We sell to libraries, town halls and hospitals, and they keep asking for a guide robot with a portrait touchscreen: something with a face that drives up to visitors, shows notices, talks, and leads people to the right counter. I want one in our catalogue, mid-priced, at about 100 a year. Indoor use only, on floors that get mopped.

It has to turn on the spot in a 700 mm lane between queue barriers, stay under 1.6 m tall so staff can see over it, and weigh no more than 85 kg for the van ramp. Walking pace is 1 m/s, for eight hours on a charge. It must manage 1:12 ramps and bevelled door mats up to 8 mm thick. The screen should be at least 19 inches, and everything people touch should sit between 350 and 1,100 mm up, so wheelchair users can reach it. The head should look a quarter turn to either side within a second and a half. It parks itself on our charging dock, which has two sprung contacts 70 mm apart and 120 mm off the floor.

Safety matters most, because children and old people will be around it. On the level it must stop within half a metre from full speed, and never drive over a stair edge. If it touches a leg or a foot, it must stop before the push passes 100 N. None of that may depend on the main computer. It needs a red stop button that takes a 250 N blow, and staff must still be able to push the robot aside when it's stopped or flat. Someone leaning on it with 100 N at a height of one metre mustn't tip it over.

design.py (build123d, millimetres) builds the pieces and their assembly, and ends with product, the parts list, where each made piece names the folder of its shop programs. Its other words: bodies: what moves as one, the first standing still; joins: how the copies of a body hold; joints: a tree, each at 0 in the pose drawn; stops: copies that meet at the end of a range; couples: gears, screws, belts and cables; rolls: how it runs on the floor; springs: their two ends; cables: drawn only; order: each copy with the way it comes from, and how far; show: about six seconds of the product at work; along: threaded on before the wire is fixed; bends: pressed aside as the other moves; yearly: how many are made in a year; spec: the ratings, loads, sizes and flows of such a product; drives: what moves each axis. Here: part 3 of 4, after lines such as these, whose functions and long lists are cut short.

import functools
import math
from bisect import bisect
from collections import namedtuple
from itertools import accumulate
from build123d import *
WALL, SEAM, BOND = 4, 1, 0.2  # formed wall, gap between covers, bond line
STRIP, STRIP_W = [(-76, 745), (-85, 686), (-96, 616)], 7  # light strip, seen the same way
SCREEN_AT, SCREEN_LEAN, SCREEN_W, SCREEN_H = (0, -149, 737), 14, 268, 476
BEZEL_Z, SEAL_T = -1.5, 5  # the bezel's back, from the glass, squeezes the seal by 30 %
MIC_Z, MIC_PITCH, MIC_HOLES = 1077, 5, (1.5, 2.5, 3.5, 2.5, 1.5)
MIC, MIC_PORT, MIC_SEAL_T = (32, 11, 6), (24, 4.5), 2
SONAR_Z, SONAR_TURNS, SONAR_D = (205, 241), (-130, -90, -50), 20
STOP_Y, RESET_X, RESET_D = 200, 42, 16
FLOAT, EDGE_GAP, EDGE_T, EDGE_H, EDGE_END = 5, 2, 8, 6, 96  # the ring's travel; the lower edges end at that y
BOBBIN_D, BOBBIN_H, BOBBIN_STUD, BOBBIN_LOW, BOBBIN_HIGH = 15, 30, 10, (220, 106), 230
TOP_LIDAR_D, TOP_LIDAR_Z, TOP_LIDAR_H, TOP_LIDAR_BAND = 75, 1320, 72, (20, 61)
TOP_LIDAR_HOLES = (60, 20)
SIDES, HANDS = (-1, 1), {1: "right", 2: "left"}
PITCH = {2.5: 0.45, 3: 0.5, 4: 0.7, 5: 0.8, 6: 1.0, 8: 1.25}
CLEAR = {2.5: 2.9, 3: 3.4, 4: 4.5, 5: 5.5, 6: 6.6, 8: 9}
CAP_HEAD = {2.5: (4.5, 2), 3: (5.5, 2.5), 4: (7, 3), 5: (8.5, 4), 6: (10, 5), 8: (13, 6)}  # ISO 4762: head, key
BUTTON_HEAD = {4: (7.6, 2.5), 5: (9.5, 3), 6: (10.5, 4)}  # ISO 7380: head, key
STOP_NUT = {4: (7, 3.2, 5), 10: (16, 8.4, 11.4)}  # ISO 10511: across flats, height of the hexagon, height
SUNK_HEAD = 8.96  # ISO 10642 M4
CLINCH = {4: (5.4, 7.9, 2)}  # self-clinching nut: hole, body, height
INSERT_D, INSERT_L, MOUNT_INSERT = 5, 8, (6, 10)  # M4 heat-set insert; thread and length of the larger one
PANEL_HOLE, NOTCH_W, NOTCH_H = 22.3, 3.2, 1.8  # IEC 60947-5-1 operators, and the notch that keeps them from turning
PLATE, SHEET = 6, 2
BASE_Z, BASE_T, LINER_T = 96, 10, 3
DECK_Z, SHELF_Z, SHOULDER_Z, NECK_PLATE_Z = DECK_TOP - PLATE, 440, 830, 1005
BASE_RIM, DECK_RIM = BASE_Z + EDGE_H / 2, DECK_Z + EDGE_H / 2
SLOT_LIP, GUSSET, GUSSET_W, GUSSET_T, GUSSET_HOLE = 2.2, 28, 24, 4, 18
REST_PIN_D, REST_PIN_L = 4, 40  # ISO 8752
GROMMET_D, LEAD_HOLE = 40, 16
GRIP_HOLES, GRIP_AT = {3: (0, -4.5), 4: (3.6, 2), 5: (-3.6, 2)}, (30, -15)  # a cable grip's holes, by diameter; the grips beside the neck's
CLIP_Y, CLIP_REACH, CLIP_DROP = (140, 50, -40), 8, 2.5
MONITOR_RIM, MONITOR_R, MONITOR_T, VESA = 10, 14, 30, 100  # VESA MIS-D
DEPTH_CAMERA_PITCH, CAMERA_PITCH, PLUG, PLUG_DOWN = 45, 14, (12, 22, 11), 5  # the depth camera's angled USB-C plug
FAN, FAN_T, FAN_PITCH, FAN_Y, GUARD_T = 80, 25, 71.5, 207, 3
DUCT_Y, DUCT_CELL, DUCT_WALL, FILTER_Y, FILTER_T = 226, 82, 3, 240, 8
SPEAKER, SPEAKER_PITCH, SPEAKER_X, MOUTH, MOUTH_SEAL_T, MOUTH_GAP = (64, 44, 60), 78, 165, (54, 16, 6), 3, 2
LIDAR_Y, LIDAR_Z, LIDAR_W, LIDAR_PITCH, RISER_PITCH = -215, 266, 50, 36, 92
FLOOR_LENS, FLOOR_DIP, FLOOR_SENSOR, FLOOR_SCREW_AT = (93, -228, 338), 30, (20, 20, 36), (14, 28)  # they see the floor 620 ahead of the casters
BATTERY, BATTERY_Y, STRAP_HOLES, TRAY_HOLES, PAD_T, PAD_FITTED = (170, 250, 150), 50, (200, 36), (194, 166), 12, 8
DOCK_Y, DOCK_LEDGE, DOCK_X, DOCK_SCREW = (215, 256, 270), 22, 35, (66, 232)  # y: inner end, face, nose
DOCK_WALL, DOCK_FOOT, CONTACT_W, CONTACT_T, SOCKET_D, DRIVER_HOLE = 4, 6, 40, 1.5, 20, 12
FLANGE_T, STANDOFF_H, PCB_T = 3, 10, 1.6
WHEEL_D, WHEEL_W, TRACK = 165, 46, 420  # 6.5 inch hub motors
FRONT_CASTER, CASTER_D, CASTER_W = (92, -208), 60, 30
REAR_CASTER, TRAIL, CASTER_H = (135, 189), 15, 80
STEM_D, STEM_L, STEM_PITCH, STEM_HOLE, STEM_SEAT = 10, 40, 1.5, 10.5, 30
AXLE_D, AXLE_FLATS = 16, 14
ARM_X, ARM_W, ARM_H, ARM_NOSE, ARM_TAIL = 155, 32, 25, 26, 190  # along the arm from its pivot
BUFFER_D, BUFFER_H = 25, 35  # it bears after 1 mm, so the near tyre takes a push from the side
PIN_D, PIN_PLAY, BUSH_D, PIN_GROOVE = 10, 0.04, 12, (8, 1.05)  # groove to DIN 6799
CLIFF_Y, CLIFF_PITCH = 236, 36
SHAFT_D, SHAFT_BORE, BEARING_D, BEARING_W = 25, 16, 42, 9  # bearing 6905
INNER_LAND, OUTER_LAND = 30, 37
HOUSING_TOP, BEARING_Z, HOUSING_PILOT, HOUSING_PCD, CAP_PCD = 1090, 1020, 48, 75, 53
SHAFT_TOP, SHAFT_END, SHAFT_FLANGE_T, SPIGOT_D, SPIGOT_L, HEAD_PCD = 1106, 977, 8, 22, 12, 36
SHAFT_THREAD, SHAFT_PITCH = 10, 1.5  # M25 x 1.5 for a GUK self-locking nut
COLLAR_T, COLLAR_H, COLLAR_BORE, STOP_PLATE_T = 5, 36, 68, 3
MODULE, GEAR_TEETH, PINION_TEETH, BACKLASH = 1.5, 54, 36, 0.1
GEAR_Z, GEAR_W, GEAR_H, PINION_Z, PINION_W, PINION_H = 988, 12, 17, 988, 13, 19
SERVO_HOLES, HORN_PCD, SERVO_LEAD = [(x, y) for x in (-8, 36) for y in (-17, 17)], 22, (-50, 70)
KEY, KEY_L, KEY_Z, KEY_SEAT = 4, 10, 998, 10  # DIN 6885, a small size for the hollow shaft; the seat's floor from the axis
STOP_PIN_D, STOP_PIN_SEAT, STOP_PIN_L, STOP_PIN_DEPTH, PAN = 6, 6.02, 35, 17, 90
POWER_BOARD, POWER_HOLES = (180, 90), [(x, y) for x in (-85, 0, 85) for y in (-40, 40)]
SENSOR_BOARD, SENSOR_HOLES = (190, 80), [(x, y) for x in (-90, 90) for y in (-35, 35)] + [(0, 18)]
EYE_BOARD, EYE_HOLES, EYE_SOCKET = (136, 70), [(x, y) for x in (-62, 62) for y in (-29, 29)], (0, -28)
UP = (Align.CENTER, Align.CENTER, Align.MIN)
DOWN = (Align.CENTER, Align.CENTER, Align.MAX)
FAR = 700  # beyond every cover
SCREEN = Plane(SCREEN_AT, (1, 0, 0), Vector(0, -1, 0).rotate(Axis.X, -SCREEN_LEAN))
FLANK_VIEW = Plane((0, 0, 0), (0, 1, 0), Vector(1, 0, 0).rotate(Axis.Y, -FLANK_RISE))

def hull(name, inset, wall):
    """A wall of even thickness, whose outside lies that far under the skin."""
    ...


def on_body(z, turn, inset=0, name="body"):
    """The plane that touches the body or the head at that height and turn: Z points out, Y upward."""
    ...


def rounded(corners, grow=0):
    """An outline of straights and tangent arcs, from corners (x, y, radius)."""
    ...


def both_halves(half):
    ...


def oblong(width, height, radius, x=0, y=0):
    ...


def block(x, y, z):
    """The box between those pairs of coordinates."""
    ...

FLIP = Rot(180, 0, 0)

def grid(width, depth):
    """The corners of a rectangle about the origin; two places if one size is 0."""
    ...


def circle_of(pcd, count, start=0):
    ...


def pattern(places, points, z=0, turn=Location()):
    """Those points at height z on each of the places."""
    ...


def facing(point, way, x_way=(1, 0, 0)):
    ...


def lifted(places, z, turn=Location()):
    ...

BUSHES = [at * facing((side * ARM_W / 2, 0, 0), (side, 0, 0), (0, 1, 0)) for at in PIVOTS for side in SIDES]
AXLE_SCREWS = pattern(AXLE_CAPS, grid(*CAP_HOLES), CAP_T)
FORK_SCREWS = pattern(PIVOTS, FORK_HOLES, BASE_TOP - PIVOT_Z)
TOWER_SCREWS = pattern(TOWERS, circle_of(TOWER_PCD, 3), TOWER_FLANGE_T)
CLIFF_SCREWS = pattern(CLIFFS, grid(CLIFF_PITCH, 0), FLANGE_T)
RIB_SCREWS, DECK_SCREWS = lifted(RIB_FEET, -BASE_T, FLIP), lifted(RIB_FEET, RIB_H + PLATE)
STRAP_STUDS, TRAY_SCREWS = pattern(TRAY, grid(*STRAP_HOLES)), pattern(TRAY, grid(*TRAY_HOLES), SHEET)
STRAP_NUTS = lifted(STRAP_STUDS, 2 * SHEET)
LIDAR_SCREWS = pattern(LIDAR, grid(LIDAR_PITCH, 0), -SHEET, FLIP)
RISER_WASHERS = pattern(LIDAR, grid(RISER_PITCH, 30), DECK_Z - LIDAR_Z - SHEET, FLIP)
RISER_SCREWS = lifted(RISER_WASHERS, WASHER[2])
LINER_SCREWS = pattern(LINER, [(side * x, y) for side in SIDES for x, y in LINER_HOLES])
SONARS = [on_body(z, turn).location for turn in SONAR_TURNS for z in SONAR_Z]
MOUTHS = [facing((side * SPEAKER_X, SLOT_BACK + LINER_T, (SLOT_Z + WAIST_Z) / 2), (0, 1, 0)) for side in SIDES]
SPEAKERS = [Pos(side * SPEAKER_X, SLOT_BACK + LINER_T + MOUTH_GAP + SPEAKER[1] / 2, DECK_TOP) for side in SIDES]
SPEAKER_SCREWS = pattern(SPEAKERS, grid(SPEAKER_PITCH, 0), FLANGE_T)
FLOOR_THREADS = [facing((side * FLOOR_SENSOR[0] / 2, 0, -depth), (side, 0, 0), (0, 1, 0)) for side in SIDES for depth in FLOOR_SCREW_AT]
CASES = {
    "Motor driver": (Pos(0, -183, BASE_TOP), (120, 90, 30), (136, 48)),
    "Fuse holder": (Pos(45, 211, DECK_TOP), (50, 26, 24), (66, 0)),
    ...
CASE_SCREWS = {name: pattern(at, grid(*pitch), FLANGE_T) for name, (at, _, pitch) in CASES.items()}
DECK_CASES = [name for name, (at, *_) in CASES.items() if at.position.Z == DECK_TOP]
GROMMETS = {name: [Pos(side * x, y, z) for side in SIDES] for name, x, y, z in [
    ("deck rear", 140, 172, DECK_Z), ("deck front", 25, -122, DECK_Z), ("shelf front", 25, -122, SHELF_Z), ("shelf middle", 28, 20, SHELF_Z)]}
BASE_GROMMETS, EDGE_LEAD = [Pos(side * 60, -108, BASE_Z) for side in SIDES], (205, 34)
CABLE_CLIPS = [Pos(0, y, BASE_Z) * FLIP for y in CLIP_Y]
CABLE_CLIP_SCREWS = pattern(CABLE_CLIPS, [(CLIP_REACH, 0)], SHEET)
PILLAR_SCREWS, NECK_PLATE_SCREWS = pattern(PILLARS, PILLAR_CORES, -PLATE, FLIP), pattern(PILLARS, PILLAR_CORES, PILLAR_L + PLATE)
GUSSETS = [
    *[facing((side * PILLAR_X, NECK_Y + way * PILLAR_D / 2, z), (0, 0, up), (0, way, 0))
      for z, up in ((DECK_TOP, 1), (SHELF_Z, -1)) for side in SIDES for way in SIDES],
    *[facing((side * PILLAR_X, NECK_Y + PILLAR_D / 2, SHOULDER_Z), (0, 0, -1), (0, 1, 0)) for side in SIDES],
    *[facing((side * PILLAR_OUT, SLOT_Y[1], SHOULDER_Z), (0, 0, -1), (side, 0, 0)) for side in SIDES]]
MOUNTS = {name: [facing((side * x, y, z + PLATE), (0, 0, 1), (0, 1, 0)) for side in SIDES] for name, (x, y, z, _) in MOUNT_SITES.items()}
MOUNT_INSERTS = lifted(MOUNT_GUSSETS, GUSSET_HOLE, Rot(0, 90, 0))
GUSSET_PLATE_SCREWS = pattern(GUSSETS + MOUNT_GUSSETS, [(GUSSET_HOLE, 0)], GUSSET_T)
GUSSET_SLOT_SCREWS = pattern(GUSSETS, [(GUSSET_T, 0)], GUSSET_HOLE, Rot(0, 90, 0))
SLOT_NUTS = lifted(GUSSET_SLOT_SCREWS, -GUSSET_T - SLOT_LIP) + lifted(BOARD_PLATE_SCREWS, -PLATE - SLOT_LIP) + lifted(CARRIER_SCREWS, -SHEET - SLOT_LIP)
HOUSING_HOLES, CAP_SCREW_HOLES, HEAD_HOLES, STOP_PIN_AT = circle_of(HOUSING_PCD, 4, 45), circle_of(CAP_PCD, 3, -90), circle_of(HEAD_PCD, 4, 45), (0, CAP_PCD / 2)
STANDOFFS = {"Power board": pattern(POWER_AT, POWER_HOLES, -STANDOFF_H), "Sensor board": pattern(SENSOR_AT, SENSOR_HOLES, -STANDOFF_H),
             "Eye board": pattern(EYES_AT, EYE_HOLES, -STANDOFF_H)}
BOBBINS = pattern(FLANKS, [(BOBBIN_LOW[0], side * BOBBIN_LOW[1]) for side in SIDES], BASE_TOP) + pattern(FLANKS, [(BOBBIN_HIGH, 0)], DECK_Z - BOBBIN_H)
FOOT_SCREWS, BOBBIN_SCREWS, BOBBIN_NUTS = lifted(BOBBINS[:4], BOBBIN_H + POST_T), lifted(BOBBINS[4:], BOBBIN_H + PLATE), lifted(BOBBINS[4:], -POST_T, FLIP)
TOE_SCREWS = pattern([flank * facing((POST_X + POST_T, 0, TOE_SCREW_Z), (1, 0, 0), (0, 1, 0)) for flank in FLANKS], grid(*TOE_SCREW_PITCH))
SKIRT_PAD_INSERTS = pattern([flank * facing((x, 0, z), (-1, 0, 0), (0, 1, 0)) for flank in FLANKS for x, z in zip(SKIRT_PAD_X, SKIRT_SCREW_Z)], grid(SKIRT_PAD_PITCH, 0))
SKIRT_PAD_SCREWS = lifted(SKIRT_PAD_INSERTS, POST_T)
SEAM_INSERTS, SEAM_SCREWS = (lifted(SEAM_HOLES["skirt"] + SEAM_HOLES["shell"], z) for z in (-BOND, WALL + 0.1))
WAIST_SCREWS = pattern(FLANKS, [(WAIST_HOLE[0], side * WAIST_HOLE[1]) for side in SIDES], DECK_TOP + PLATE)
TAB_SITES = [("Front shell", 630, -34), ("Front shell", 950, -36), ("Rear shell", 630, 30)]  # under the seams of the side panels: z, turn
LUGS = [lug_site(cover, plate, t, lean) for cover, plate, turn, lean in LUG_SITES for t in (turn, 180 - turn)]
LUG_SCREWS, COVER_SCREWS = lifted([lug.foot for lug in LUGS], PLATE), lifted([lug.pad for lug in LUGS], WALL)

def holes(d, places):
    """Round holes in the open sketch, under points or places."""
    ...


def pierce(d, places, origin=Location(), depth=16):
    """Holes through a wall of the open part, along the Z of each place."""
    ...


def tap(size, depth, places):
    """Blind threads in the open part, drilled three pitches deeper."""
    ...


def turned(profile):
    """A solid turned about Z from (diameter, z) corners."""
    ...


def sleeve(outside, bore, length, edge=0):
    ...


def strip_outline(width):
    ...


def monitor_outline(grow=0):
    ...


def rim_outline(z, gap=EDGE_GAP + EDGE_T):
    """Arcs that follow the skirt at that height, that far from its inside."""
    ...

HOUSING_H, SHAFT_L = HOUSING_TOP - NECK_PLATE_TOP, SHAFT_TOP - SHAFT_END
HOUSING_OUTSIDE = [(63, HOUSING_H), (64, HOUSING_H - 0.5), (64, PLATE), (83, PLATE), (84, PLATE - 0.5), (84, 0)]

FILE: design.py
def make_gear_spacer():
    return sleeve(INNER_LAND, SHAFT_D + 0.1, BEARING_Z - GEAR_Z - GEAR_H, 0.3)


def make_bearing_cap():
    with BuildPart() as cap:
        with BuildSketch():
            Circle(HOUSING_OUTSIDE[1][0] / 2)
            holes(OUTER_LAND, [(0, 0)])
            holes(CLEAR[3], CAP_SCREW_HOLES)
            holes(STOP_PIN_D + 0.3, [STOP_PIN_AT])
        extrude(amount=SHEET)
    return cap.part


def make_stop_plate():
    """The stop pin runs in its curved slot."""
    with BuildPart() as plate:
        with BuildSketch():
            Circle(CAP_PCD / 2 + 7)
            holes(SPIGOT_D + 0.3, [(0, 0)])
            holes(CLEAR[4], HEAD_HOLES)
            SlotArc(Edge.make_circle(CAP_PCD / 2, start_angle=90 - PAN, end_angle=90 + PAN), STOP_PIN_D + 0.8, mode=Mode.SUBTRACT)
        extrude(amount=STOP_PLATE_T)
    return plate.part


def gear_outline(teeth):
    """Involute teeth of 20 degrees, the first on +X."""
    pitch, angle = MODULE * teeth / 2, math.radians(20)
    base, root, tip = pitch * math.cos(angle), pitch - 1.25 * MODULE, pitch + MODULE

    def point(radius, tooth, side):
        roll = math.acos(min(base / radius, 1))
        half = (math.pi * MODULE / 2 - BACKLASH) / (2 * pitch) + math.tan(angle) - angle - math.tan(roll) + roll
        return Vector(radius, 0).rotate(Axis.Z, 360 * tooth / teeth + side * math.degrees(half))

    edges = []
    for k in range(teeth):
        edges += [Edge.make_three_point_arc(*[point(r, k, -1) for r in (root, pitch, tip)]), Edge.make_line(point(tip, k, -1), point(tip, k, 1)),
                  Edge.make_three_point_arc(*[point(r, k, 1) for r in (tip, pitch, root)]), Edge.make_line(point(root, k, 1), point(root, k + 1, -1))]
    return Face(Wire(edges))


GEAR_HUB, PINION_HUB, HORN_PILOT = 36, 30, 8


def make_neck_gear():
    with BuildPart() as gear:
        extrude(gear_outline(GEAR_TEETH), GEAR_W)
        Cylinder(GEAR_HUB / 2, GEAR_H, align=UP)
        with Locations((0, 0, GEAR_H)):
            CounterSinkHole(SHAFT_D / 2 + 0.02, SHAFT_D / 2 + 0.5, counter_sink_angle=90)
        add(block((0, KEY_SEAT + KEY + 0.3), (-KEY / 2, KEY / 2), (0, GEAR_H)), mode=Mode.SUBTRACT)
    return gear.part


def make_neck_pinion():
    with BuildPart() as pinion:
        extrude(gear_outline(PINION_TEETH), PINION_W)
        Cylinder(PINION_HUB / 2, PINION_H, align=UP)
        Hole(HORN_PILOT / 2)
        with Locations(*circle_of(HORN_PCD, 4)):
            Hole(CLEAR[2.5] / 2)
    return pinion.part


def make_pinion_washer():
    """It spreads the screws' load over the acetal."""
    with BuildPart() as washer:
        with BuildSketch():
            Circle(PINION_HUB / 2)
            holes(HORN_PILOT + 1, [(0, 0)])
            holes(CLEAR[2.5], circle_of(HORN_PCD, 4))
        extrude(amount=SHEET)
    return washer.part


# ================================================================ bare circuit boards
def bare_board(size, screws):
    with BuildPart() as board:
        with BuildSketch():
            RectangleRounded(*size, 3)
            holes(3.2, screws)
        extrude(amount=PCB_T)
    return board.part


def make_power_board():
    return bare_board(POWER_BOARD, POWER_HOLES)


def make_sensor_board():
    return bare_board(SENSOR_BOARD, SENSOR_HOLES)


def make_eye_board():
    return bare_board(EYE_BOARD, EYE_HOLES)


# ================================================================ bought units
HUB_D, AXLE_END = 138, ARM_X - ARM_W / 2 - TRACK / 2


def make_hub_stator():
    """The fixed axle; its two flats take the torque."""
    with BuildPart() as axle:
        add(turned([(0, AXLE_END), (AXLE_D, AXLE_END), (AXLE_D, AXLE_END + ARM_W), (22, AXLE_END + ARM_W), (22, -WHEEL_W / 2), (17, -WHEEL_W / 2),
                    (17, -13), (110, -13), (110, 13), (17, 13), (17, 18), (0, 18)]))
        for side in SIDES:
            add(block((side * (AXLE_FLATS / 2 - 0.03), side * AXLE_D), (-AXLE_D, AXLE_D), (AXLE_END, AXLE_END + ARM_W)), mode=Mode.SUBTRACT)
    return axle.part


def make_hub_rotor():
    half = WHEEL_W / 2
    return turned([(17.1, 0.1 - half), (44, 0.1 - half), (56, 4 - half), (HUB_D - 14, 4 - half), (HUB_D - 8, -half), (HUB_D, -half),
                   (HUB_D, half), (HUB_D - 8, half), (HUB_D - 14, half - 4), (56, half - 4), (44, half), (0, half),
                   (0, 18.1), (17.1, 18.1), (17.1, 14), (111, 14), (111, -14), (17.1, -14)])


def make_tyre():
    with BuildPart() as tyre:
        Cylinder(WHEEL_D / 2, WHEEL_W)
        fillet(tyre.edges().filter_by(GeomType.CIRCLE), 9)
        Hole(HUB_D / 2)
    return tyre.part


def make_caster_stem():
    top = CASTER_H + STEM_L
    return turned([(0, top), (STEM_D - 2, top), (STEM_D, top - 1), (STEM_D, CASTER_H), (STEM_SEAT, CASTER_H), (STEM_SEAT, 76),
                   (12, 76), (12, 68), (20, 68), (20, 66), (0, 66)])


def make_caster_fork():
    with BuildPart() as fork:
        with Locations((0, 0, 68.05)):
            add(sleeve(43, 12.1, 7.9))
        cheek = rounded([(9, 70, 0), (TRAIL + 14, 20, 8), (TRAIL - 8, 20, 8), (-9, 60, 10), (-9, 70, 0)])
        for side in SIDES:
            extrude(Plane.YZ.offset(side * (CASTER_W / 2 + 3)) * cheek, 1, both=True)
        with Locations(Pos(0, TRAIL, CASTER_D / 2) * Rot(0, 90, 0)):
            Cylinder(4, CASTER_W + 8)
            with Locations(*[(0, 0, side * (CASTER_W / 2 + 6)) for side in SIDES]):
                Cylinder(6.5, 4)
    return fork.part


def make_caster_wheel():
    with BuildPart() as wheel:
        Cylinder(CASTER_D / 2, CASTER_W)
        fillet(wheel.edges().filter_by(GeomType.CIRCLE), 5)
        Cylinder(11, CASTER_W + 3.8)
        Hole(4.05)
    return wheel.part


def case(name, fins=0):
    """A bought case on two flanges, with a row of sockets along the front of its top."""
    _, (length, width, height), pitch = CASES[name]
    with BuildPart() as unit:
        with BuildSketch():
            RectangleRounded(pitch[0] + 12, max(pitch[1] + 14, 20), 3)
            holes(CLEAR[4], grid(*pitch))
        extrude(amount=FLANGE_T)
        extrude(oblong(length, width, 3), height)
        if fins:
            with Locations((0, 20, height)), GridLocations((length - 8) / fins, 0, fins, 1):
                Box((length - 8) / fins - 2, width, 12, mode=Mode.SUBTRACT)
        with Locations(*ports(name)):
            Box(9, 12, 5, align=UP)
    return unit.part


PORT_COUNT = {"Motor driver": 9, "Fuse holder": 3, "Brake reserve": 3, "Contactor": 3, "Safety relay": 10, "Converter 24 V": 3,
              "Converter 19 V": 2, "Converter 12 V": 2, "Inertial unit": 1, "Router": 4, "Amplifier": 4}


def ports(name):
    """A case's plugs, from -X to +X. The computer has eight below and then four above."""
    length, width, height = CASES[name][1]
    if name == "Computer":
        return [facing((16 * (k - (count - 1) / 2), way * width / 2, height / 2), (0, way, 0)) for way, count in ((1, 8), (-1, 4)) for k in range(count)]
    return [Pos(length * ((k + 0.5) / PORT_COUNT[name] - 0.5), 10 - width / 2, height) for k in range(PORT_COUNT[name])]


def make_battery():
    with BuildPart() as battery:
        extrude(oblong(*BATTERY[:2], 6), BATTERY[2])
        chamfer(battery.edges().filter_by(Plane.XY), 3)
        extrude(Plane.XZ.offset(-BATTERY[1] / 2) * oblong(100, 22, 8, y=BATTERY[2] - 50), 25, mode=Mode.SUBTRACT)  # the grip, with room for the fingers behind its edge
        extrude(Plane.XZ.offset(8 - BATTERY[1] / 2) * oblong(100, 36, 8, y=BATTERY[2] - 43), 17, mode=Mode.SUBTRACT)
        with Locations((DOCK_X, BATTERY[1] / 2, BATTERY[2] - 25)):
            Box(36, 16, 18)
    return battery.part


def safety_edge(z):
    with BuildSketch(Plane.XY.offset(z), mode=Mode.PRIVATE) as band:
        add(rim_outline(z, EDGE_GAP))
        add(rim_outline(z), mode=Mode.SUBTRACT)
    return band.sketch


def make_upper_safety_edge():
    with BuildPart() as edge:
        extrude(safety_edge(DECK_RIM), EDGE_H / 2, both=True)
        add(block((0, FAR), (EDGE_LEAD[1] + 4, EDGE_LEAD[1] + 6), (0, FAR)), mode=Mode.SUBTRACT)  # its ends
    return edge.part


def make_lower_safety_edge():
    with BuildPart() as edge:
        extrude(safety_edge(BASE_RIM), EDGE_H / 2, both=True)
        split(bisect_by=Plane.XZ.offset(-EDGE_END), keep=Keep.BOTTOM)
    return edge.part


def make_cliff_sensor():
    with BuildPart() as sensor:
        with BuildSketch():
            SlotOverall(CLIFF_PITCH + 10, 10)
            holes(CLEAR[3], grid(CLIFF_PITCH, 0))
        extrude(amount=FLANGE_T)
        extrude(oblong(24, 14, 2), 22)
        with Locations((-5, 0, 22), (5, 0, 22)):
            Cylinder(3.5, 2, mode=Mode.SUBTRACT)
    return sensor.part


def make_floor_sensor():
    with BuildPart() as sensor:
        extrude(oblong(*FLOOR_SENSOR[:2], 2), -FLOOR_SENSOR[2])
        extrude(oblong(12, 6, 2), -0.5, mode=Mode.SUBTRACT)
        tap(3, 6, FLOOR_THREADS)
    return sensor.part


def make_base_lidar():
    with BuildPart() as lidar:
        extrude(oblong(LIDAR_W, LIDAR_W, 5), 33)
        add(turned([(0, 33), (46, 33), (40, 62), (42, 62), (42, 68), (38, 70), (0, 70)]))
        tap(3, 6, pattern(FLIP, grid(LIDAR_PITCH, 0)))
    return lidar.part


def make_top_lidar():
    d, (low, high) = TOP_LIDAR_D, TOP_LIDAR_BAND
    with BuildPart() as lidar:
        add(turned([(0, 0), (d, 0), (d, low), (d - 8, low), (d - 8, high), (d, high), (d, TOP_LIDAR_H), (0, TOP_LIDAR_H)]))
        fillet(lidar.edges().sort_by(Axis.Z)[-1], 3)
        tap(3, 7, pattern(FLIP, grid(*TOP_LIDAR_HOLES)))
    return lidar.part


def make_lidar_window():
    return sleeve(TOP_LIDAR_D - 1, TOP_LIDAR_D - 8, TOP_LIDAR_BAND[1] - TOP_LIDAR_BAND[0])


def make_sonar():
    return turned([(0, 0), (15, 0), (16, -0.5), (16, -22), (0, -22)])

def make_sonar_sleeve():
    return turned([(15.6, 0), (SONAR_D + 0.5, 0), (SONAR_D + 0.5, -WALL - 0.2), (SONAR_D + 4, -WALL - 0.2), (SONAR_D + 4, -12), (15.6, -12)])


def make_monitor():
    with BuildPart() as monitor:
        extrude(Plane.XY.offset(MONITOR_T - 14) * monitor_outline(), 14 - SEAL_T)
        extrude(oblong(SCREEN_W - 40, SCREEN_H - 60, 10), MONITOR_T - 14)
        with Locations((0, 0, MONITOR_T - 2)):
            Box(SCREEN_W, SCREEN_H, SEAL_T, align=DOWN)
        tap(4, 8, pattern(FLIP, grid(VESA, VESA)))
    return monitor.part


def make_touch_screen():
    with BuildPart() as screen:
        Box(SCREEN_W, SCREEN_H, 2, align=DOWN)
    return screen.part


def make_depth_camera():
    with BuildPart() as camera:
        extrude(oblong(96, 30, 6), MONITOR_T + 4)
        with Locations(*[(x, 2, MONITOR_T + 4) for x in (-37, 0, 18, 37)]):
            Cylinder(4.5, 2, mode=Mode.SUBTRACT)
        extrude(oblong(*PLUG[:2], 3, y=-PLUG_DOWN), -PLUG[2])
        tap(3, 6, pattern(FLIP, grid(DEPTH_CAMERA_PITCH, 0)))
    return camera.part


def make_camera(hole):
    with BuildPart() as camera:
        extrude(oblong(21, 21, 2), MONITOR_T - 6)
        add(turned([(0, 1), (hole - 1.5, 1), (hole - 1.5, MONITOR_T + 7), (hole - 4, MONITOR_T + 7), (4, MONITOR_T + 6), (0, MONITOR_T + 6)]))
        tap(2.5, 6, pattern(FLIP, grid(0, CAMERA_PITCH)))
    return camera.part


def make_microphone():
    with BuildPart() as array:
        extrude(oblong(*MIC[:2], 2), -MIC[2])
        with GridLocations(2 * MIC_PITCH, 0, 3, 1):
            Cylinder(0.75, 2, mode=Mode.SUBTRACT)
    return array.part


def make_call_button():
    return turned([(0, -34), (24, -34), (24, 1.5), (34, 1.5), (34, 2.5), (60, 2.5), (60, 4.5), (56, 7), (50, 7), (50, 4), (0, 4)])


def make_button_lens():
    return turned([(16, 4), (50, 4), (50, 7), (46, 9), (24, 10), (16, 9)])


def make_button_plunger():
    return turned([(0, 4), (16, 4), (16, 10), (14, 11), (10, 11), (9, 10), (0, 10)])


def nib(d):
    """The key on a barrel of that diameter, which lies in the panel's notch."""
    return block((0.3 - NOTCH_W / 2, NOTCH_W / 2 - 0.3), (d / 2 - 1, d / 2 + NOTCH_H - 0.2), (-DOCK_WALL + 0.5, -0.5))


def make_stop_button():
    with BuildPart() as button:
        add([turned([(0, -42), (20, -42), (20, -16), (22, -16), (22, 2), (30, 2), (30, 8), (20, 8), (20, 14), (40, 14), (40, 20), (32, 25), (0, 27)]), nib(22)])
    return button.part


def make_push_button():
    return turned([(0, -30), (14, -30), (14, -14), (RESET_D, -14), (RESET_D, 0), (20, 0), (20, 2), (18, 3), (14, 3), (13, 5), (0, 5)])


def make_main_switch():
    with BuildPart() as switch:
        add([turned([(0, -36), (40, -36), (40, -DOCK_WALL), (22, -DOCK_WALL), (22, 7), (0, 7)]), nib(22)])
        extrude(oblong(8, 20, 3), 20)
    return switch.part


def make_charging_socket():
    with BuildPart() as socket:
        add([turned([(0, -34), (18, -34), (18, -14), (SOCKET_D, -14), (SOCKET_D, 0), (27, 0), (27, 2), (SOCKET_D, 2), (SOCKET_D, 10), (17, 10), (17, -2), (0, -2)]),
             nib(SOCKET_D)])
    return socket.part


@functools.cache
def make_left_light_strip():
    with BuildPart() as strip:
        extrude(FLANK_VIEW.offset(FAR) * strip_outline(STRIP_W - 2 * BOND), 100, both=True)
        add(hull("body", 0, WALL), mode=Mode.INTERSECT)
    return strip.part


def make_right_light_strip():
    with BuildPart() as strip:
        mirror(make_left_light_strip(), Plane.YZ)
    return strip.part


def make_fan():
    with BuildPart() as fan:
        with BuildSketch():
            RectangleRounded(FAN, FAN, 4)
            holes(FAN - 4, [(0, 0)])
            holes(CLEAR[4], grid(FAN_PITCH, FAN_PITCH))
            Circle(16)
        extrude(amount=FAN_T)
        with PolarLocations(27, 4):
            Box(24, 3, 2, align=UP)
        with Locations((0, 0, 14)), PolarLocations(25, 7):
            Box(22, 16, 1, rotation=(45, 0, 0))
    return fan.part


def make_fan_guard():
    with BuildPart() as guard:
        with BuildSketch():
            RectangleRounded(FAN, FAN, 4)
            holes(CLEAR[4], grid(FAN_PITCH, FAN_PITCH))
            with GridLocations(32, 8, 2, 8):
                Rectangle(30, 6, mode=Mode.SUBTRACT)
        extrude(amount=GUARD_T)
    return guard.part


def make_fan_filter():
    with BuildPart() as mat:
        extrude(oblong(DUCT_CELL + 1, DUCT_CELL + 1, 5), FILTER_T)
    return mat.part


def make_speaker():
    """A closed box on two flanges, with its mouth toward -Y and its socket on top."""
    with BuildPart() as speaker:
        with BuildSketch():
            RectangleRounded(SPEAKER_PITCH + 10, 20, 3)
            holes(CLEAR[4], grid(SPEAKER_PITCH, 0))
        extrude(amount=FLANGE_T)
        extrude(oblong(*SPEAKER[:2], 1), SPEAKER[2])
        extrude(Plane(SPEAKERS[0].inverse() * MOUTHS[0]) * oblong(*MOUTH), MOUTH_GAP + 6, mode=Mode.SUBTRACT)
        with Locations((0, 0, SPEAKER[2])):
            Box(9, 12, 5, align=UP)
    return speaker.part


def make_neck_servo():
    with BuildPart() as servo:
        extrude(oblong(61, 40, 3, 17.5), 41)
        Cylinder(14.3, 1.1, align=UP, mode=Mode.SUBTRACT)
        Cylinder(4.05, 8, align=UP, mode=Mode.SUBTRACT)
        tap(2.5, 6, [Pos(x, y) * FLIP for x, y in SERVO_HOLES])
    return servo.part


def make_servo_horn():
    with BuildPart() as horn:
        add(turned([(0, -2), (HORN_PILOT - 0.1, -2), (HORN_PILOT - 0.1, 0), (28, 0), (28, 5), (8, 5), (8, 11.9), (0, 11.9)]))
        with Locations(*circle_of(HORN_PCD, 4)):
            Hole(2.5 / 2)
    return horn.part


# ================================================================ standard parts
def hex_socket(key, top, depth):
    with BuildSketch(Plane.XY.offset(top)) as socket:
        RegularPolygon(key / 2, 6, major_radius=False)
    extrude(socket.sketch, -depth, mode=Mode.SUBTRACT)


@functools.cache
def make_cap_screw(d, length):
    head, key = CAP_HEAD[d]
    with BuildPart() as screw:
        add(turned([(0, -length), (0.78 * d, -length), (d, 0.11 * d - length), (d, 0), (head, 0), (head, 0.9 * d), (0.9 * head, d), (0, d)]))
        hex_socket(key, d, 0.55 * d)
    return screw.part


@functools.cache
def make_button_screw(d, length):
    (head, key), high = BUTTON_HEAD[d], 0.55 * d
    with BuildPart() as screw:
        with BuildSketch(Plane.XZ):
            with BuildLine():
                Polyline((0.21 * head, high), (0, high), (0, -length), (0.39 * d, -length), (d / 2, 0.11 * d - length),
                         (d / 2, 0), (head / 2, 0), (head / 2, 0.15 * high))
                RadiusArc((0.21 * head, high), (head / 2, 0.15 * high), 0.7 * head)
            make_face()
        revolve()
        hex_socket(key, high, 0.6 * high)
    return screw.part


def make_sunk_screw():
    with BuildPart() as screw:
        add(turned([(0, -12), (3.2, -12), (4, -11.6), (4, 2 - SUNK_HEAD / 2), (SUNK_HEAD, 0), (0, 0)]))
        hex_socket(2.5, 0, 1.8)
    return screw.part


@functools.cache
def make_clinch_nut(d):
    shank, body, high = CLINCH[d]
    return turned([(d, -0.9), (shank, -0.9), (shank, 0), (body, 0), (body, high), (d, high)])


def make_insert(d=4, length=INSERT_L):
    return turned([(d, 0), (d + 1, 0), (d + 1, -length), (d, -length)])


def make_standoff():
    with BuildPart() as standoff:
        with BuildSketch():
            RegularPolygon(2.75, 6, major_radius=False)
        extrude(amount=STANDOFF_H)
        Cylinder(1.5, 6, align=DOWN)
        tap(3, 6, [(0, 0, STANDOFF_H)])
    return standoff.part


def make_panel_nut(d):
    with BuildPart() as nut:
        with BuildSketch():
            RegularPolygon(d / 2 + 3, 6, major_radius=False)
            holes(d, [(0, 0)])
        extrude(amount=-5)
    return nut.part


def make_lock_nut():
    with BuildPart() as nut:
        add(turned([(SHAFT_D, 0), (36, 0), (38, -1), (38, -7), (33, -7), (33, -10.5), (SHAFT_D, -10.5)]))
        with PolarLocations(19, 4):
            Box(4, 5, 14, mode=Mode.SUBTRACT)
    return nut.part


def make_stop_nut(d):
    flats, hexagon, high = STOP_NUT[d]
    with BuildPart() as nut:
        with BuildSketch():
            RegularPolygon(flats / 2, 6, major_radius=False)
        extrude(amount=hexagon)
        add(turned([(0, hexagon), (0.94 * flats, hexagon), (0.8 * flats, high), (0, high)]))
        Hole(d / 2)
    return nut.part


def make_slot_nut():
    with BuildPart() as nut:
        extrude(Plane.YZ * rounded(both_halves([(4, -5, 0), (7.5, -1.5, 0), (7.5, 0, 0)])), 8, both=True)
        with Locations((5.5, 0, -4.8)):
            Sphere(2)
        Hole(3)
    return nut.part


def make_rest_pin():
    with BuildPart() as pin:
        add(sleeve(REST_PIN_D, REST_PIN_D - 1.6, REST_PIN_L, 0.3))
        add(block((0, REST_PIN_D), (-0.2, 0.2), (0, REST_PIN_L)), mode=Mode.SUBTRACT)
    return pin.part


def make_buffer():
    return turned([(0, BASE_T), (6, BASE_T), (6, 0), (BUFFER_D, 0), (BUFFER_D, 2 - BUFFER_H), (BUFFER_D - 4, -BUFFER_H), (0, -BUFFER_H)])


def make_bobbin():
    with BuildPart() as bobbin:
        Cylinder(BOBBIN_D / 2, BOBBIN_H, align=UP)
        Cylinder(4 / 2, BOBBIN_STUD, align=DOWN)
        tap(4, 6, [(0, 0, BOBBIN_H)])
    return bobbin.part


def make_gusset():
    with BuildPart() as gusset:
        extrude(Plane.XZ * rounded([(0, 0, 0), (GUSSET, 0, 0), (GUSSET, GUSSET_T, 0), (GUSSET_T, GUSSET, 0), (0, GUSSET, 0)]), GUSSET_W / 2, both=True)
        add(block((GUSSET_T, GUSSET), (-9.5, 9.5), (GUSSET_T, GUSSET)), mode=Mode.SUBTRACT)
        pierce(CLEAR[6], [Pos(GUSSET_HOLE, 0), Pos(0, 0, GUSSET_HOLE) * Rot(0, 90, 0)])
    return gusset.part


def make_grommet(d, grip):
    return turned([(d - 6, -2), (d + 2, -2), (d + 2, 0), (d, 0), (d, grip), (d + 3, grip), (d + 3, grip + 2), (d - 6, grip + 2)])


def make_cable_grip():
    """A slit rubber bush, which its hole squeezes onto the cables."""
    with BuildPart() as grip:
        add(turned([(0, 2), (21, 2), (21, 0), (LEAD_HOLE + 0.6, 0), (LEAD_HOLE + 0.6, -9), (LEAD_HOLE - 0.6, -10), (0, -10)]))
        for d, at in GRIP_HOLES.items():
            with Locations(at):
                Hole(d / 2)
    return grip.part


def make_cable_clip():
    with BuildPart() as clip:
        with BuildSketch(Plane.XZ):
            Rectangle(CLIP_REACH + 5, SHEET, align=(Align.MIN, Align.MIN))
            with Locations((0, CLIP_DROP)):
                Circle(CLIP_DROP)
                Circle(1.55, mode=Mode.SUBTRACT)
        extrude(amount=5, both=True)
        with Locations((CLIP_REACH, 0)):
            Hole(CLEAR[3] / 2)
    return clip.part


def make_bush():
    return turned([(PIN_D + 0.02, 1), (18, 1), (18, 0), (BUSH_D, 0), (BUSH_D, -11.5), (BUSH_D - 0.6, -12), (PIN_D + 0.02, -12)])


def make_e_clip():
    with BuildPart() as clip:
        add(sleeve(16, PIN_GROOVE[0], 1))
        add(block((0, 8), (-3.5, 3.5), (0, 1)), mode=Mode.SUBTRACT)
    return clip.part


def make_key():
    with BuildPart() as key:
        with BuildSketch(Plane.YZ):
            SlotOverall(KEY_L, KEY, rotation=90)
        extrude(amount=KEY)
    return key.part


def make_stop_pin():
    with BuildPart() as pin:
        Cylinder(STOP_PIN_D / 2, STOP_PIN_L, align=UP)
        chamfer(pin.edges().filter_by(GeomType.CIRCLE), 0.4)
    return pin.part


# ================================================================ parts list
def xyz(at):
    return [round(c, 4) + 0 for c in (at.position if isinstance(at, Location) else at)]


def way_of(at):
    return xyz(Plane(at).z_dir)


def flat(groups):
    return [at for places in groups.values() for at in places]


def thread(size, depth, places, male=False, pitch=None):
    return [{"male": male, "d": size, "pitch": pitch or PITCH[size], "from": xyz(at), "to": xyz(at * Pos(0, 0, -depth))} for at in places]


def made(material, finish, *names, **words):
    return {name: {"folder": name.lower().replace(" ", "_"), "material": material, "finish": finish, **words} for name in names}


def standard(part, *names, **words):
    return {name: {"bought": part, **words} for name in names}


def unit(name, sold_as, material, finish, grams, *threads):
    return {name: {"bought": sold_as, "material": material, "finish": finish, "grams": grams, **({"threads": sum(threads, [])} if threads else {})}}


ALU, ALU_SHEET, STEEL = "aluminium 6061-T6", "aluminium 5052-H32", "mild steel S235"
WHITE, BLACK, DARK = "#ecebe6 paint", "#08080a plastic", "#26272b paint"
HERE = [Location()]
LEANS = sorted({lug.lean for lug in LUGS})
MOUNT_NAMES = [f"{hand.capitalize()} {name} mount" for name in MOUNTS for hand in HANDS.values()]
SKIRT_PAD_NAMES = ["Lower skirt pad", "Upper skirt pad"]
SAFETY_EDGE = "self-adhesive miniature safety edge 6 x 8 with 8k2 end resistor, 24 V, trips at 1 mm and 15 N"
HUB_MOTOR = "6.5 inch brushless hub motor 24 V 200 W, 5 Nm rated, 12 Nm peak, with Hall sensors, 4096 count encoder, 8 Nm spring-applied brake and solid tyre"
CASTER = "swivel castor 60 mm, 60 kg, with grey polyurethane tread and M10 x 40 stem"
MONITOR = "21.5 inch open frame touch monitor 12 V 25 W, VESA 100"
TOP_SENSOR = "3D lidar 75 mm, PoE 8 W"
CALL_BUTTON = "illuminated push button 60 mm, 12 V 0.3 W, M24"
SERVO_UNIT = "bus servo 12 V, 200:1, 1.2 Nm rated, 6 Nm peak, with 12 bit absolute encoder"
BEARING = "ball bearing 6905-2RS, 25 x 42 x 9"
PIECES = {
    **made("ABS", WHITE, "Front shell", "Rear shell", "Left side panel", "Right side panel", "Hatch", "Front skirt", "Rear skirt", "Head front", "Head rear"),
    **made("ABS", BLACK, "Front panel", "Slot liner"),
    **made("acrylic", BLACK, "Visor"),
    **made("acrylic", "#101014 clear", "Sensor window"),
    **made("resin", "#1466ff plastic", "Left eye", "Right eye"),
    **made("PA12", WHITE, "Left ear cap", "Right ear cap", "Stop pod"),
    **made("PA12", DARK, "Camera rim"),
    **made("PA12", BLACK, "Upper bezel", "Lower bezel"),
    **made(ALU, WHITE, "Neck collar"),
    **made("PA12", "black plastic", "Face frame", "Ear plate", "Dock block", "Fan duct"),
    **made("PA12", "light grey plastic", "Seam tab", *[f"Lug {lean} deg" for lean in LEANS], *MOUNT_NAMES, "Waist bracket", *SKIRT_PAD_NAMES),
    **made(STEEL, DARK, "Toe guard"),
    **made(STEEL, "zinc steel", "Base plate"),
    **made("structural steel S355", "zinc steel", "Axle cap"),
    **made("steel DC01", "zinc steel", "Battery tray", "Battery strap", "Battery gate", "Bearing cap", "Stop plate", "Pinion washer"),
    **made(ALU, "aluminium", "Deck", "Shelf", "Shoulder plate", "Neck plate", "Computer plate", "Long rib", "Short rib",
           "Swing arm", "Pivot fork", "Spring tower", "Caster spacer", "Neck housing", "Outer spacer", "Inner spacer", "Gear spacer"),
    **made(ALU_SHEET, "aluminium", "Switch plate", "Lidar riser", "Skirt carrier", "Screen carrier", "Fan bracket", "Sensor hanger", "Head frame"),
    **made("aluminium 6063-T6", "aluminium", "Pillar"),
    **made("stainless steel 303", "stainless steel", "Pivot pin"),
    **made("stainless steel 303", "stainless steel", "Neck shaft", threads=thread(SHAFT_D, SHAFT_THREAD, [Pos(0, 0, SHAFT_THREAD - SHAFT_L)], True, SHAFT_PITCH)),
    **made("steel C45", "blackened steel", "Neck gear"),
    **made("acetal (POM)", "white plastic", "Neck pinion"),
    **made("spring steel", "zinc steel", "Spring"),
    **made("copper", "nickel", "Dock contact"),
    **made("foam", "black rubber", "Battery pad", "Screen seal", "Speaker seal", "Microphone seal"),
    **made("FR4", "green plastic", "Power board", "Sensor board", "Eye board"),

    **unit("Hub stator", HUB_MOTOR, "steel", "zinc steel", 1900),
    **unit("Hub rotor", HUB_MOTOR, "aluminium", DARK, 1200),
    **unit("Tyre", HUB_MOTOR, "rubber", "black rubber", 500),
    **unit("Caster stem", CASTER, "steel", "zinc steel", 60, thread(STEM_D, STEM_L - 4, [Pos(0, 0, CASTER_H + STEM_L)], True, STEM_PITCH)),
    **unit("Caster fork", CASTER, "steel", "zinc steel", 130),
    **unit("Caster wheel", CASTER, "PA6", "#6d7073 plastic", 90),
    **unit("Battery", "lithium-ion battery 25.2 V 60 Ah with BMS on SMBus, protection and thermistor", "ABS", "#1d3f77 plastic", 10000),
    **unit("Motor driver", "two-channel servo driver 18 to 36 V, 2 x 15 A rated, 30 A peak, CAN, safe torque off, inrush limiter, "
           "two 24 V brake outputs with a release input", "aluminium", DARK, 450),
    **unit("Fuse holder", "MIDI fuse holder with 40 A fuse, 32 V", "PA6", "black plastic", 60),
    **unit("Brake reserve", "DC UPS module 24 V 2 A with a switched output and a 10 Wh lithium cell, protection and thermistor", "ABS", "black plastic", 130),
    **unit("Contactor", "DC contactor 80 A with mirror contact, coil 24 V 4 W", "PA6", "black plastic", 240),
    **unit("Safety relay", "configurable safety relay 24 V 3 W, three 6 A contacts, inputs for a two-channel stop button, three 8k2 safety edges, "
           "a permit contact, a monitored reset and a feedback loop", "PA6", "yellow plastic", 280),
    **unit("Upper safety edge", SAFETY_EDGE + ", 1.75 m", "rubber", "black rubber", 80),
    **unit("Lower safety edge", SAFETY_EDGE + ", 0.65 m", "rubber", "black rubber", 25),
    **unit("Bobbin", "rubber bobbin mount 15 x 30, 45 Shore A, M4 stud and M4 thread", "rubber", "black rubber", 12,
           thread(4, BOBBIN_STUD, HERE, True), thread(4, 6, [Pos(0, 0, BOBBIN_H)])),
    **unit("Converter 24 V", "DC-DC converter 18-36 V to 24 V, 1.5 A", "aluminium", "aluminium", 90),
    **unit("Converter 19 V", "DC-DC converter 18-36 V to 19 V, 8 A", "aluminium", "aluminium", 270),
    **unit("Converter 12 V", "DC-DC converter 18-36 V to 12 V, 10 A", "aluminium", "aluminium", 270),
    **unit("Inertial unit", "inertial sensor, USB 5 V 0.5 W", "aluminium", "orange paint", 40),
    **unit("Router", "LTE and WLAN router with PoE switch, 12 V 6 W", "aluminium", DARK, 290),
    **unit("Amplifier", "class D audio amplifier 12 V, 2 x 10 W", "aluminium", DARK, 160),
    **unit("Computer", "x86 box computer 19 V 45 W", "aluminium", DARK, 2000),
    **unit("Monitor", MONITOR, "steel", BLACK, 4300, thread(4, 8, pattern(FLIP, grid(VESA, VESA)))),
    **unit("Touch screen", MONITOR, "glass", "#3d3c52 plastic", 700),
    **unit("Depth camera", "stereo depth camera with angled plug, USB 5 V 2 W", "aluminium", "#141416 paint", 110,
           thread(3, 6, pattern(FLIP, grid(DEPTH_CAMERA_PITCH, 0)))),
    **unit("Colour camera", "colour camera, USB 5 V 1 W", "aluminium", DARK, 30, thread(2.5, 6, pattern(FLIP, grid(0, CAMERA_PITCH)))),
    **unit("Thermal camera", "thermal camera, USB 5 V 1 W", "aluminium", DARK, 30, thread(2.5, 6, pattern(FLIP, grid(0, CAMERA_PITCH)))),
    **unit("Microphone", "microphone array, USB 5 V 0.5 W", "ABS", "black plastic", 4),
    **unit("Base lidar", "2D lidar 270 degrees, PoE 4 W", "PC", BLACK, 130, thread(3, 6, pattern(FLIP, grid(LIDAR_PITCH, 0)))),
    **unit("Top lidar", TOP_SENSOR, "aluminium", "aluminium", 480, thread(3, 7, pattern(FLIP, grid(*TOP_LIDAR_HOLES)))),
    **unit("Lidar window", TOP_SENSOR, "PC", "#101c40 plastic", 40),
    **unit("Sonar", "ultrasonic range sensor 16 mm, 5 V 0.1 W", "PBT", BLACK, 10),
    **unit("Sonar sleeve", "rubber sleeve for a 16 mm sensor, 20 mm hole", "rubber", "black rubber", 3),
    **unit("Cliff sensor", "infrared cliff sensor 5 V 0.2 W", "ABS", "black plastic", 10),
    **unit("Floor sensor", "time-of-flight sensor, 8 x 8 zones over 45 degrees, I2C, 5 V 0.3 W", "ABS", BLACK, 15, thread(3, 6, FLOOR_THREADS)),
    **unit("Beacon receiver", "infrared docking receiver 16 mm, 5 V 0.1 W", "PC", BLACK, 8),
    **unit("Call button", CALL_BUTTON, "PC", "#c9cdb8 plastic", 22, thread(24, 30, HERE, True, 2)),
    **unit("Button lens", CALL_BUTTON, "PC", "#b9cc45 plastic", 10),
    **unit("Button plunger", CALL_BUTTON, "PC", "#e6eab8 plastic", 2),
    **unit("Button gasket", "foam rubber gasket 24 x 32 x 2", "foam", "black rubber", 0.3),
    **unit("Stop gasket", "foam rubber gasket 22 x 30 x 3", "foam", "black rubber", 0.3),
    **unit("Button nut", "panel nut M24 x 2", "PA6", "black plastic", 3, thread(24, 5, HERE, pitch=2)),
    **unit("Stop button", "emergency stop button 40 mm, two NC contacts 24 V 3 A, M22", "PA6", "red plastic", 60, thread(22, 16, HERE, True, 1.5)),
    **unit("Release button", "momentary push button 24 V 3 A, M16, black", "PA6", "black plastic", 12, thread(RESET_D, 14, HERE, True, 1)),
    **unit("Reset button", "momentary push button 24 V 3 A, M16, blue", "PA6", "blue plastic", 12, thread(RESET_D, 14, HERE, True, 1)),
    **unit("Push button nut", "panel nut M16 x 1", "PA6", "black plastic", 1.5, thread(RESET_D, 5, HERE, pitch=1)),
    **unit("Main switch", "battery isolator switch 48 V 100 A, M22", "PA6", "red plastic", 130, thread(22, 7, [Pos(0, 0, 7)], True, 1.5)),
    **unit("Switch nut", "panel nut M22 x 1.5", "PA6", "black plastic", 3, thread(22, 5, HERE, pitch=1.5)),
    **unit("Charging socket", "two-pole charging socket 30 V 20 A, M20", "zinc", "nickel", 30, thread(SOCKET_D, 14, HERE, True, 1)),
    **unit("Socket nut", "panel nut M20 x 1", "brass", "nickel", 8, thread(SOCKET_D, 5, HERE, pitch=1)),
    **unit("Left light strip", "LED strip in a PVC jacket, 12 V 1.5 W, left", "PVC", "#c6c6cc plastic", 6),
    **unit("Right light strip", "LED strip in a PVC jacket, 12 V 1.5 W, right", "PVC", "#c6c6cc plastic", 6),
    **unit("Fan", "fan 80 x 25, 12 V 2 W", "PBT", "black plastic", 80),
    **unit("Fan guard", "finger guard for an 80 mm fan", "ABS", "black plastic", 10),
    **unit("Fan filter", "open-cell filter mat 83 x 83 x 8", "foam", "black rubber", 2),
    **unit("Speaker", "loudspeaker in a closed box, 4 ohm 10 W", "ABS", BLACK, 130),
    **unit("Neck servo", SERVO_UNIT, "PA6", "black plastic", 125, thread(2.5, 6, [Pos(x, y) * FLIP for x, y in SERVO_HOLES])),
    **unit("Servo horn", SERVO_UNIT, "aluminium", "aluminium", 10, thread(2.5, 5, pattern(HERE, circle_of(HORN_PCD, 4), 5))),
    **unit("Bearing outer ring", BEARING, "steel", "steel", 27),
    **unit("Bearing inner ring", BEARING, "steel", "steel", 15),
    **unit("Lock nut", "self-locking slotted nut GUK M25 x 1.5", "steel", "zinc steel", 35, thread(SHAFT_D, 10.5, HERE, pitch=SHAFT_PITCH)),
    **unit("Key", "parallel key DIN 6885 A 4 x 4 x 10", "steel", "steel", 1),
    **unit("Stop pin", "hardened dowel pin ISO 8734, 6 m6 x 35", "hardened steel", "steel", 8),
    **unit("Bush", "flanged plain bush 10 x 12 x 13, outside s7", "sintered bronze", "bronze", 5),
    **unit("Gusset", "corner bracket for 30 series profile", "aluminium", "aluminium", 18),
    **unit("Slot nut", "T-slot nut M6 with spring ball, slot 8", "steel", "zinc steel", 7, thread(6, 5, HERE)),
    **unit("Rest pin", "slotted spring pin ISO 8752, 4 x 40", "spring steel", "blackened steel", 2.5),
    **unit("Buffer", "rubber buffer 25 x 35, 55 Shore A, with M6 stud", "rubber", "black rubber", 28, thread(6, BASE_T, [Pos(0, 0, BASE_T)], True)),
    **unit("Standoff", "hexagon spacer M3 x 10, male and female", "brass", "brass", 2, thread(3, 6, [Pos(0, 0, STANDOFF_H)]), thread(3, 6, HERE, True)),
    **unit("Small grommet", "open rubber grommet for a 16 mm hole in 6 mm plate", "rubber", "black rubber", 2),
    **unit("Cable grip", "slit strain relief grommet for three cables, 16 mm hole", "rubber", "black rubber", 3),
    **unit("Cable clip", "nylon P-clip for a 3 mm cable", "PA6", "black plastic", 0.5),
    **unit("Grommet", "open rubber grommet for a 40 mm hole in 6 mm plate", "rubber", "black rubber", 5),
    **unit("Base grommet", "open rubber grommet for a 40 mm hole in 10 mm plate", "rubber", "black rubber", 7),

    # Screws that go into metal take medium threadlocker; those that bear on plastics have a nylon patch.
    **standard("ISO4762 M2.5x6", "Camera screw"),
    **standard("ISO4762 M2.5x10", "Servo screw"),
    **standard("ISO4762 M2.5x25", "Pinion screw"),
    **standard("ISO4762 M3x6", "Lidar screw", "Board screw", "Sensor screw", "Floor sensor screw", "Cable clip screw"),
    **standard("ISO4762 M3x8", "Cliff screw", "Bearing cap screw"),
    **standard("ISO4762 M3x12", "Top lidar screw"),
    **standard("ISO4762 M4x8", "Contact screw", "Riser screw", "Case screw", "Speaker screw", "Hanger screw", "Fan bracket screw", "Monitor screw",
               "Foot screw", "Toe guard screw"),
    **standard("ISO4762 M4x10", "Bobbin screw", "Switch plate screw"),
    **standard("ISO4762 M4x12", "Housing screw", "Dock screw", "Face screw", "Waist screw"),
    **standard("ISO4762 M4x20", "Head frame screw"),
    **standard("ISO4762 M4x25", "Tower screw"),
    **standard("ISO4762 M4x35", "Fan screw"),
    **standard("ISO4762 M5x8", "Tray screw"),
    **standard("ISO4762 M5x16", "Deck screw", "Gate screw"),
    **standard("ISO4762 M5x20", "Axle screw", "Fork screw", "Rib screw"),
    **standard("ISO4762 M8x20", "Pillar screw", "Neck plate screw"),
    **standard("ISO10642 M4x12", "Head screw"),
    **standard("ISO7380 M4x8", "Liner screw"),
    **standard("ISO7380 M4x10", "Skirt pad screw"),
    **standard("ISO7380 M4x12", "Cover screw", "Seam screw", finish=WHITE),
    **standard("ISO7380 M4x12", "Lug screw", "Pod screw"),
    **standard("ISO7380 M6x10", "Gusset plate screw", "Carrier screw"),
    **standard("ISO7380 M6x12", "Gusset slot screw", "Mount screw"),
    **standard("ISO7380 M6x14", "Computer plate screw"),
    **standard("ISO7089 M4", "Riser washer", "Dock washer"),
    **standard("STUD M4x10", "Strap stud"),
    **standard("ISO10511 M4", "Strap nut", "Bobbin nut"),
    **standard("ISO7040 M10", "Caster nut"),
    **standard("INSERT M4x8", "Contact insert", "Face insert", "Ear insert", "Lug insert", "Pad insert", "Pod insert", "Seam insert", "Skirt pad insert"),
    **standard("INSERT M6x10", "Mount insert"),
    **standard("CLINCH M4", "Fan nut"),
    **standard("DIN6799 8", "Pin clip")}


# ================================================================ joins and order of assembly
def named(name, numbers):
    """Copies by number: all of a count, or those listed."""
    return [f"{name}-{k}" for k in (range(1, numbers + 1) if isinstance(numbers, int) else numbers)]


def of(k, *names):
    return [f"{name}-{k}" for name in names]


def put(copies, way=None, travel=40):
    return {"put": [copies] if isinstance(copies, str) else copies, **({"from": way, "travel": travel} if way else {})}


def fit(name, places, numbers=None, travel=25, back=False):
    """Steps that bring copies in along the Z of their places, those of one direction together."""
    ways = {}
    for k in numbers or range(1, len(places) + 1):
        ways.setdefault(tuple(way_of(places[k - 1] * FLIP if back else places[k - 1])), []).append(k)
    return [put(named(name, ks), list(way), travel) for way, ks in ways.items()]


def reach_in(name, places, numbers, *moves):
    """Steps that bring screws in by several moves, which are given outward and for the +X side."""
    return [{"put": named(name, [k for k in numbers if side * places[k - 1].position.X > 0]), "path": [[side * x, y, z] for x, y, z in moves]} for side in SIDES]


def group(name, steps, way, travel):
    return [{"group": name, "steps": steps}, put("@" + name, way, travel)]


ABOVE, BELOW, FRONT, BACK = [0, 0, 1], [0, 0, -1], [0, -1, 0], [0, 1, 0]
BOARD_SCREWS = lifted(flat(STANDOFFS), STANDOFF_H + PCB_T)
LUG_NAMES = [f"Lug {lug.lean} deg-{[other.lean for other in LUGS[:k]].count(lug.lean)}" for k, lug in enumerate(LUGS, 1)]
SEAM_PADS = [*of(1, *SKIRT_PAD_NAMES), *of(2, *SKIRT_PAD_NAMES), *named("Waist bracket", 2)]
EAR_CAPS = of(1, "Left ear cap", "Right ear cap")


def numbers_in(groups, *names):
    return [k for k, name in enumerate([name for name, places in groups.items() for _ in places], 1) if name in names]


def fit_cases(*names):
    return [put(of(1, *names), way_of(CASES[names[0]][0])), *fit("Case screw", flat(CASE_SCREWS), numbers_in(CASE_SCREWS, *names))]


def fit_board(name):
    ks = numbers_in(STANDOFFS, name)
    return [*fit("Standoff", flat(STANDOFFS), ks), put(name + "-1", way_of(STANDOFFS[name][0])), *fit("Board screw", BOARD_SCREWS, ks)]


def fit_grommets(*names):
    return put(named("Grommet", numbers_in(GROMMETS, *names)), ABOVE, 15)


def fit_gussets(ks):
    return [*[put(f"Gusset-{k}", xyz(Plane(GUSSETS[k - 1]).x_dir), 10) for k in ks], *fit("Gusset slot screw", GUSSET_SLOT_SCREWS, ks, 14)]


def fit_lugs():
    """Each lug gets its inserts, and is then screwed to its plate."""
    steps = []
    for k, (lug, name) in enumerate(zip(LUGS, LUG_NAMES), 1):
        inserts = [put(f"Lug insert-{k}", way_of(lug.foot), 12), put(f"Pad insert-{k}", way_of(lug.pad), 12)]
        steps += group(f"lug {k}", [put(name), *inserts], way_of(lug.foot * FLIP), 12) + fit("Lug screw", LUG_SCREWS, [k])
    return steps


def fit_mount(k):
    """A mount gets its insert, and is then pressed onto the inside of its cover."""
    at = MOUNT_INSERTS[k - 1].position
    wall = on_body(at.Z, -90 + math.copysign(45, at.X)) if "shell" in MOUNT_NAMES[k - 1] else SCREEN
    return group(f"mount {k}", [put(MOUNT_NAMES[k - 1] + "-1"), *fit("Mount insert", MOUNT_INSERTS, [k])], xyz(-wall.z_dir), 25)


def fit_skirt_pad(k, side):
    pair = (2 * k - 1, 2 * k)
    return [*group(f"skirt pad {k}", [put(SEAM_PADS[k - 1]), *fit("Seam insert", SEAM_INSERTS, pair), *fit("Skirt pad insert", SKIRT_PAD_INSERTS, pair)], [side, 0, 0], 20),
            *fit("Skirt pad screw", SKIRT_PAD_SCREWS, pair)]


def skirt_carrier(k, side):
    return group(f"skirt carrier {k}", [
        put(f"Skirt carrier-{k}"), *fit("Bobbin", BOBBINS, [4 + k]), put(f"Bobbin nut-{k}", BELOW, 15),
        put(f"Toe guard-{k}", [-side, 0, 0], 15), *fit("Toe guard screw", TOE_SCREWS, range(4 * k - 3, 4 * k + 1)),
        *fit_skirt_pad(2 * k - 1, side), *fit_skirt_pad(2 * k, side)], [side, 0, 0], 80)


def drive_module(k, side):
    bushes, fours = (2 * k - 1, 2 * k), range(4 * k - 3, 4 * k + 1)
    return group(f"drive {k}", [
        put(f"Pivot fork-{k}"), *group(f"arm {k}", [put(f"Swing arm-{k}"), *fit("Bush", BUSHES, bushes)], BELOW, 40),
        put(f"Pivot pin-{k}", [side, 0, 0], 65), put(f"Pin clip-{k}", BELOW, 20), put(of(k, "Hub stator", "Hub rotor", "Tyre"), ABOVE),
        put(f"Axle cap-{k}", ABOVE), *fit("Axle screw", AXLE_SCREWS, fours)], BELOW, 100)


def pillar(k, side):
    nuts = sorted((at.position.Z, n) for n, at in enumerate(SLOT_NUTS, 1) if side * at.position.X > 0)
    return group(f"pillar {k}", [put(f"Pillar-{k}"), *[put(f"Slot nut-{n}", ABOVE, round(NECK_PLATE_Z - z) + 20) for z, n in nuts]], ABOVE, 40)


JOINS = [
    *[[f"Bush-{k}", f"Swing arm-{(k + 1) // 2}", "press"] for k in range(1, 5)],
    ["Battery pad-1", "Battery gate-1", "glue"],
    *[[edge, "Base plate-1", "glue"] for edge in named("Lower safety edge", 2)],
    ["Upper safety edge-1", "Deck-1", "glue"],
    *[[insert, SEAM_PADS[k // 2], "press"] for name, places in (("Seam insert", SEAM_INSERTS), ("Skirt pad insert", SKIRT_PAD_INSERTS))
      for k, insert in enumerate(named(name, len(places)))],
    *[[stud, "Battery tray-1", "press"] for stud in named("Strap stud", 4)],
    *[[grip, "Shoulder plate-1", "press"] for grip in named("Cable grip", 3)],
    ["Cable grip-4", "Neck shaft-1", "press"],
    *[[insert, "Dock block-1", "press"] for insert in named("Contact insert", 2)],
    *[[nut, "Fan bracket-1", "press"] for nut in named("Fan nut", 8)],
    *[[f"Rest pin-{k}", f"Pillar-{2 - k % 2}", "press"] for k in range(1, 5)],
    *[[seal, "Slot liner-1", "glue"] for seal in named("Speaker seal", 2)],
    ["Screen seal-1", "Monitor-1", "glue"],
    ["Stop pin-1", "Neck housing-1", "glue"],
    *[[insert, "Face frame-1", "press"] for insert in named("Face insert", 4)],
    *[[f"Ear insert-{k}", f"Ear plate-{(k + 1) // 2}", "press"] for k in range(1, 5)],
    *[[piece, "Head front-1", "glue"] for piece in ["Face frame-1", *named("Ear plate", 2)]],
    *[[cap, f"Ear plate-{k}", "snap"] for k, cap in enumerate(EAR_CAPS, 1)],
    ["Visor-1", "Face frame-1", "glue"],
    *[[eye, "Visor-1", "glue"] for eye in of(1, "Left eye", "Right eye")],
    *[[insert, name, "press"] for k, name in enumerate(LUG_NAMES, 1) for insert in of(k, "Lug insert", "Pad insert")],
    *[[f"Mount insert-{k}", name + "-1", "press"] for k, name in enumerate(MOUNT_NAMES, 1)],
    *[[name + "-1", f"Front {name.split()[1]}-1", "glue"] for name in MOUNT_NAMES],
    *[[f"Seam tab-{2 * k + n}", shell + "-1", "glue"] for k, (shell, *_) in enumerate(TAB_SITES) for n in (1, 2)],
    *[[f"Sonar sleeve-{k}", other, "press"] for k, sensor in enumerate([*named("Sonar", 8), "Beacon receiver-1"], 1)
      for other in ("Front skirt-1" if k <= len(SONARS) else "Rear skirt-1", sensor)],
    *[[piece, "Front shell-1", "glue"] for piece in of(1, "Front panel", "Left light strip", "Right light strip", "Microphone seal")],
    ["Microphone-1", "Microphone seal-1", "glue"],
    *[[piece, "Front panel-1", "glue"] for piece in of(1, "Sensor window", "Camera rim", "Upper bezel", "Lower bezel")],
    *[[insert, "Stop pod-1", "press"] for insert in named("Pod insert", 4)],
    ["Fan duct-1", "Hatch-1", "glue"],
    *[[mat, "Fan duct-1", "press"] for mat in named("Fan filter", 2)]]

FLANK_WAYS = [xyz(Vector(side * FLANK_VIEW.z_dir.X, 0, FLANK_VIEW.z_dir.Z)) for side in SIDES]
ORDER = [
    # Running gear
    put("Base plate-1"), put(named("Base grommet", 2), ABOVE, 15), put(named("Buffer", 2), BELOW),
    put("Lower safety edge-1", FRONT), put("Lower safety edge-2", BACK),
    put(named("Long rib", 2) + named("Short rib", 3), ABOVE), *fit("Rib screw", RIB_SCREWS),
    *[step for k in range(1, 5) for step in group(f"castor {k}", [put(of(k, "Caster stem", "Caster fork", "Caster wheel")),
                                                                  put(f"Caster spacer-{k}", ABOVE, 50)], BELOW, 40)],
    put(named("Caster nut", 4), ABOVE),

    put(named("Cliff sensor", 2), BELOW), *fit("Cliff screw", CLIFF_SCREWS), *fit("Cable clip", CABLE_CLIPS), *fit("Cable clip screw", CABLE_CLIP_SCREWS),
    *drive_module(1, -1), *drive_module(2, 1), *fit("Fork screw", FORK_SCREWS),
    put(named("Spring", 2), ABOVE, 50), put(named("Spring tower", 2), ABOVE, 50), *fit("Tower screw", TOWER_SCREWS),
    *fit("Bobbin", BOBBINS, range(1, 5)), *skirt_carrier(1, -1), *skirt_carrier(2, 1), *fit("Foot screw", FOOT_SCREWS),
    *group("battery tray", [put("Battery tray-1"), *fit("Strap stud", STRAP_STUDS, back=True), put("Battery strap-1", ABOVE), *fit("Strap nut", STRAP_NUTS)],
           ABOVE, 200),
    *fit("Tray screw", TRAY_SCREWS), *fit_cases("Motor driver"),
    # Deck and pillars
    *group("deck", [
        put("Deck-1"), put("Upper safety edge-1", ABOVE, 15), fit_grommets("deck rear", "deck front"), put("Small grommet-3", ABOVE, 15),
        *pillar(1, -1), *pillar(2, 1), *fit("Pillar screw", PILLAR_SCREWS),
        *fit_gussets(range(1, 5)), *fit("Gusset plate screw", GUSSET_PLATE_SCREWS, range(1, 5), 12),
        *group("base lidar", [put("Lidar riser-1"), put("Base lidar-1", ABOVE), *fit("Lidar screw", LIDAR_SCREWS)], BELOW, 60),
        *fit("Riser washer", RISER_WASHERS), *fit("Riser screw", RISER_SCREWS),
        put("Slot liner-1", ABOVE, 60), *fit("Liner screw", LINER_SCREWS, travel=55),
        *fit("Speaker seal", MOUTHS), *fit("Speaker", MOUTHS), *fit("Speaker screw", SPEAKER_SCREWS),
        *fit_cases(*DECK_CASES), *fit_board("Power board")], ABOVE, 60),
    *fit("Deck screw", DECK_SCREWS), *fit("Bobbin screw", BOBBIN_SCREWS),
    *[step for k in (1, 2) for step in group(f"waist {k}", [put(f"Waist bracket-{k}"), *fit("Seam insert", SEAM_INSERTS, (2 * k + 7, 2 * k + 8))], ABOVE, 40)],
    *fit("Waist screw", WAIST_SCREWS),
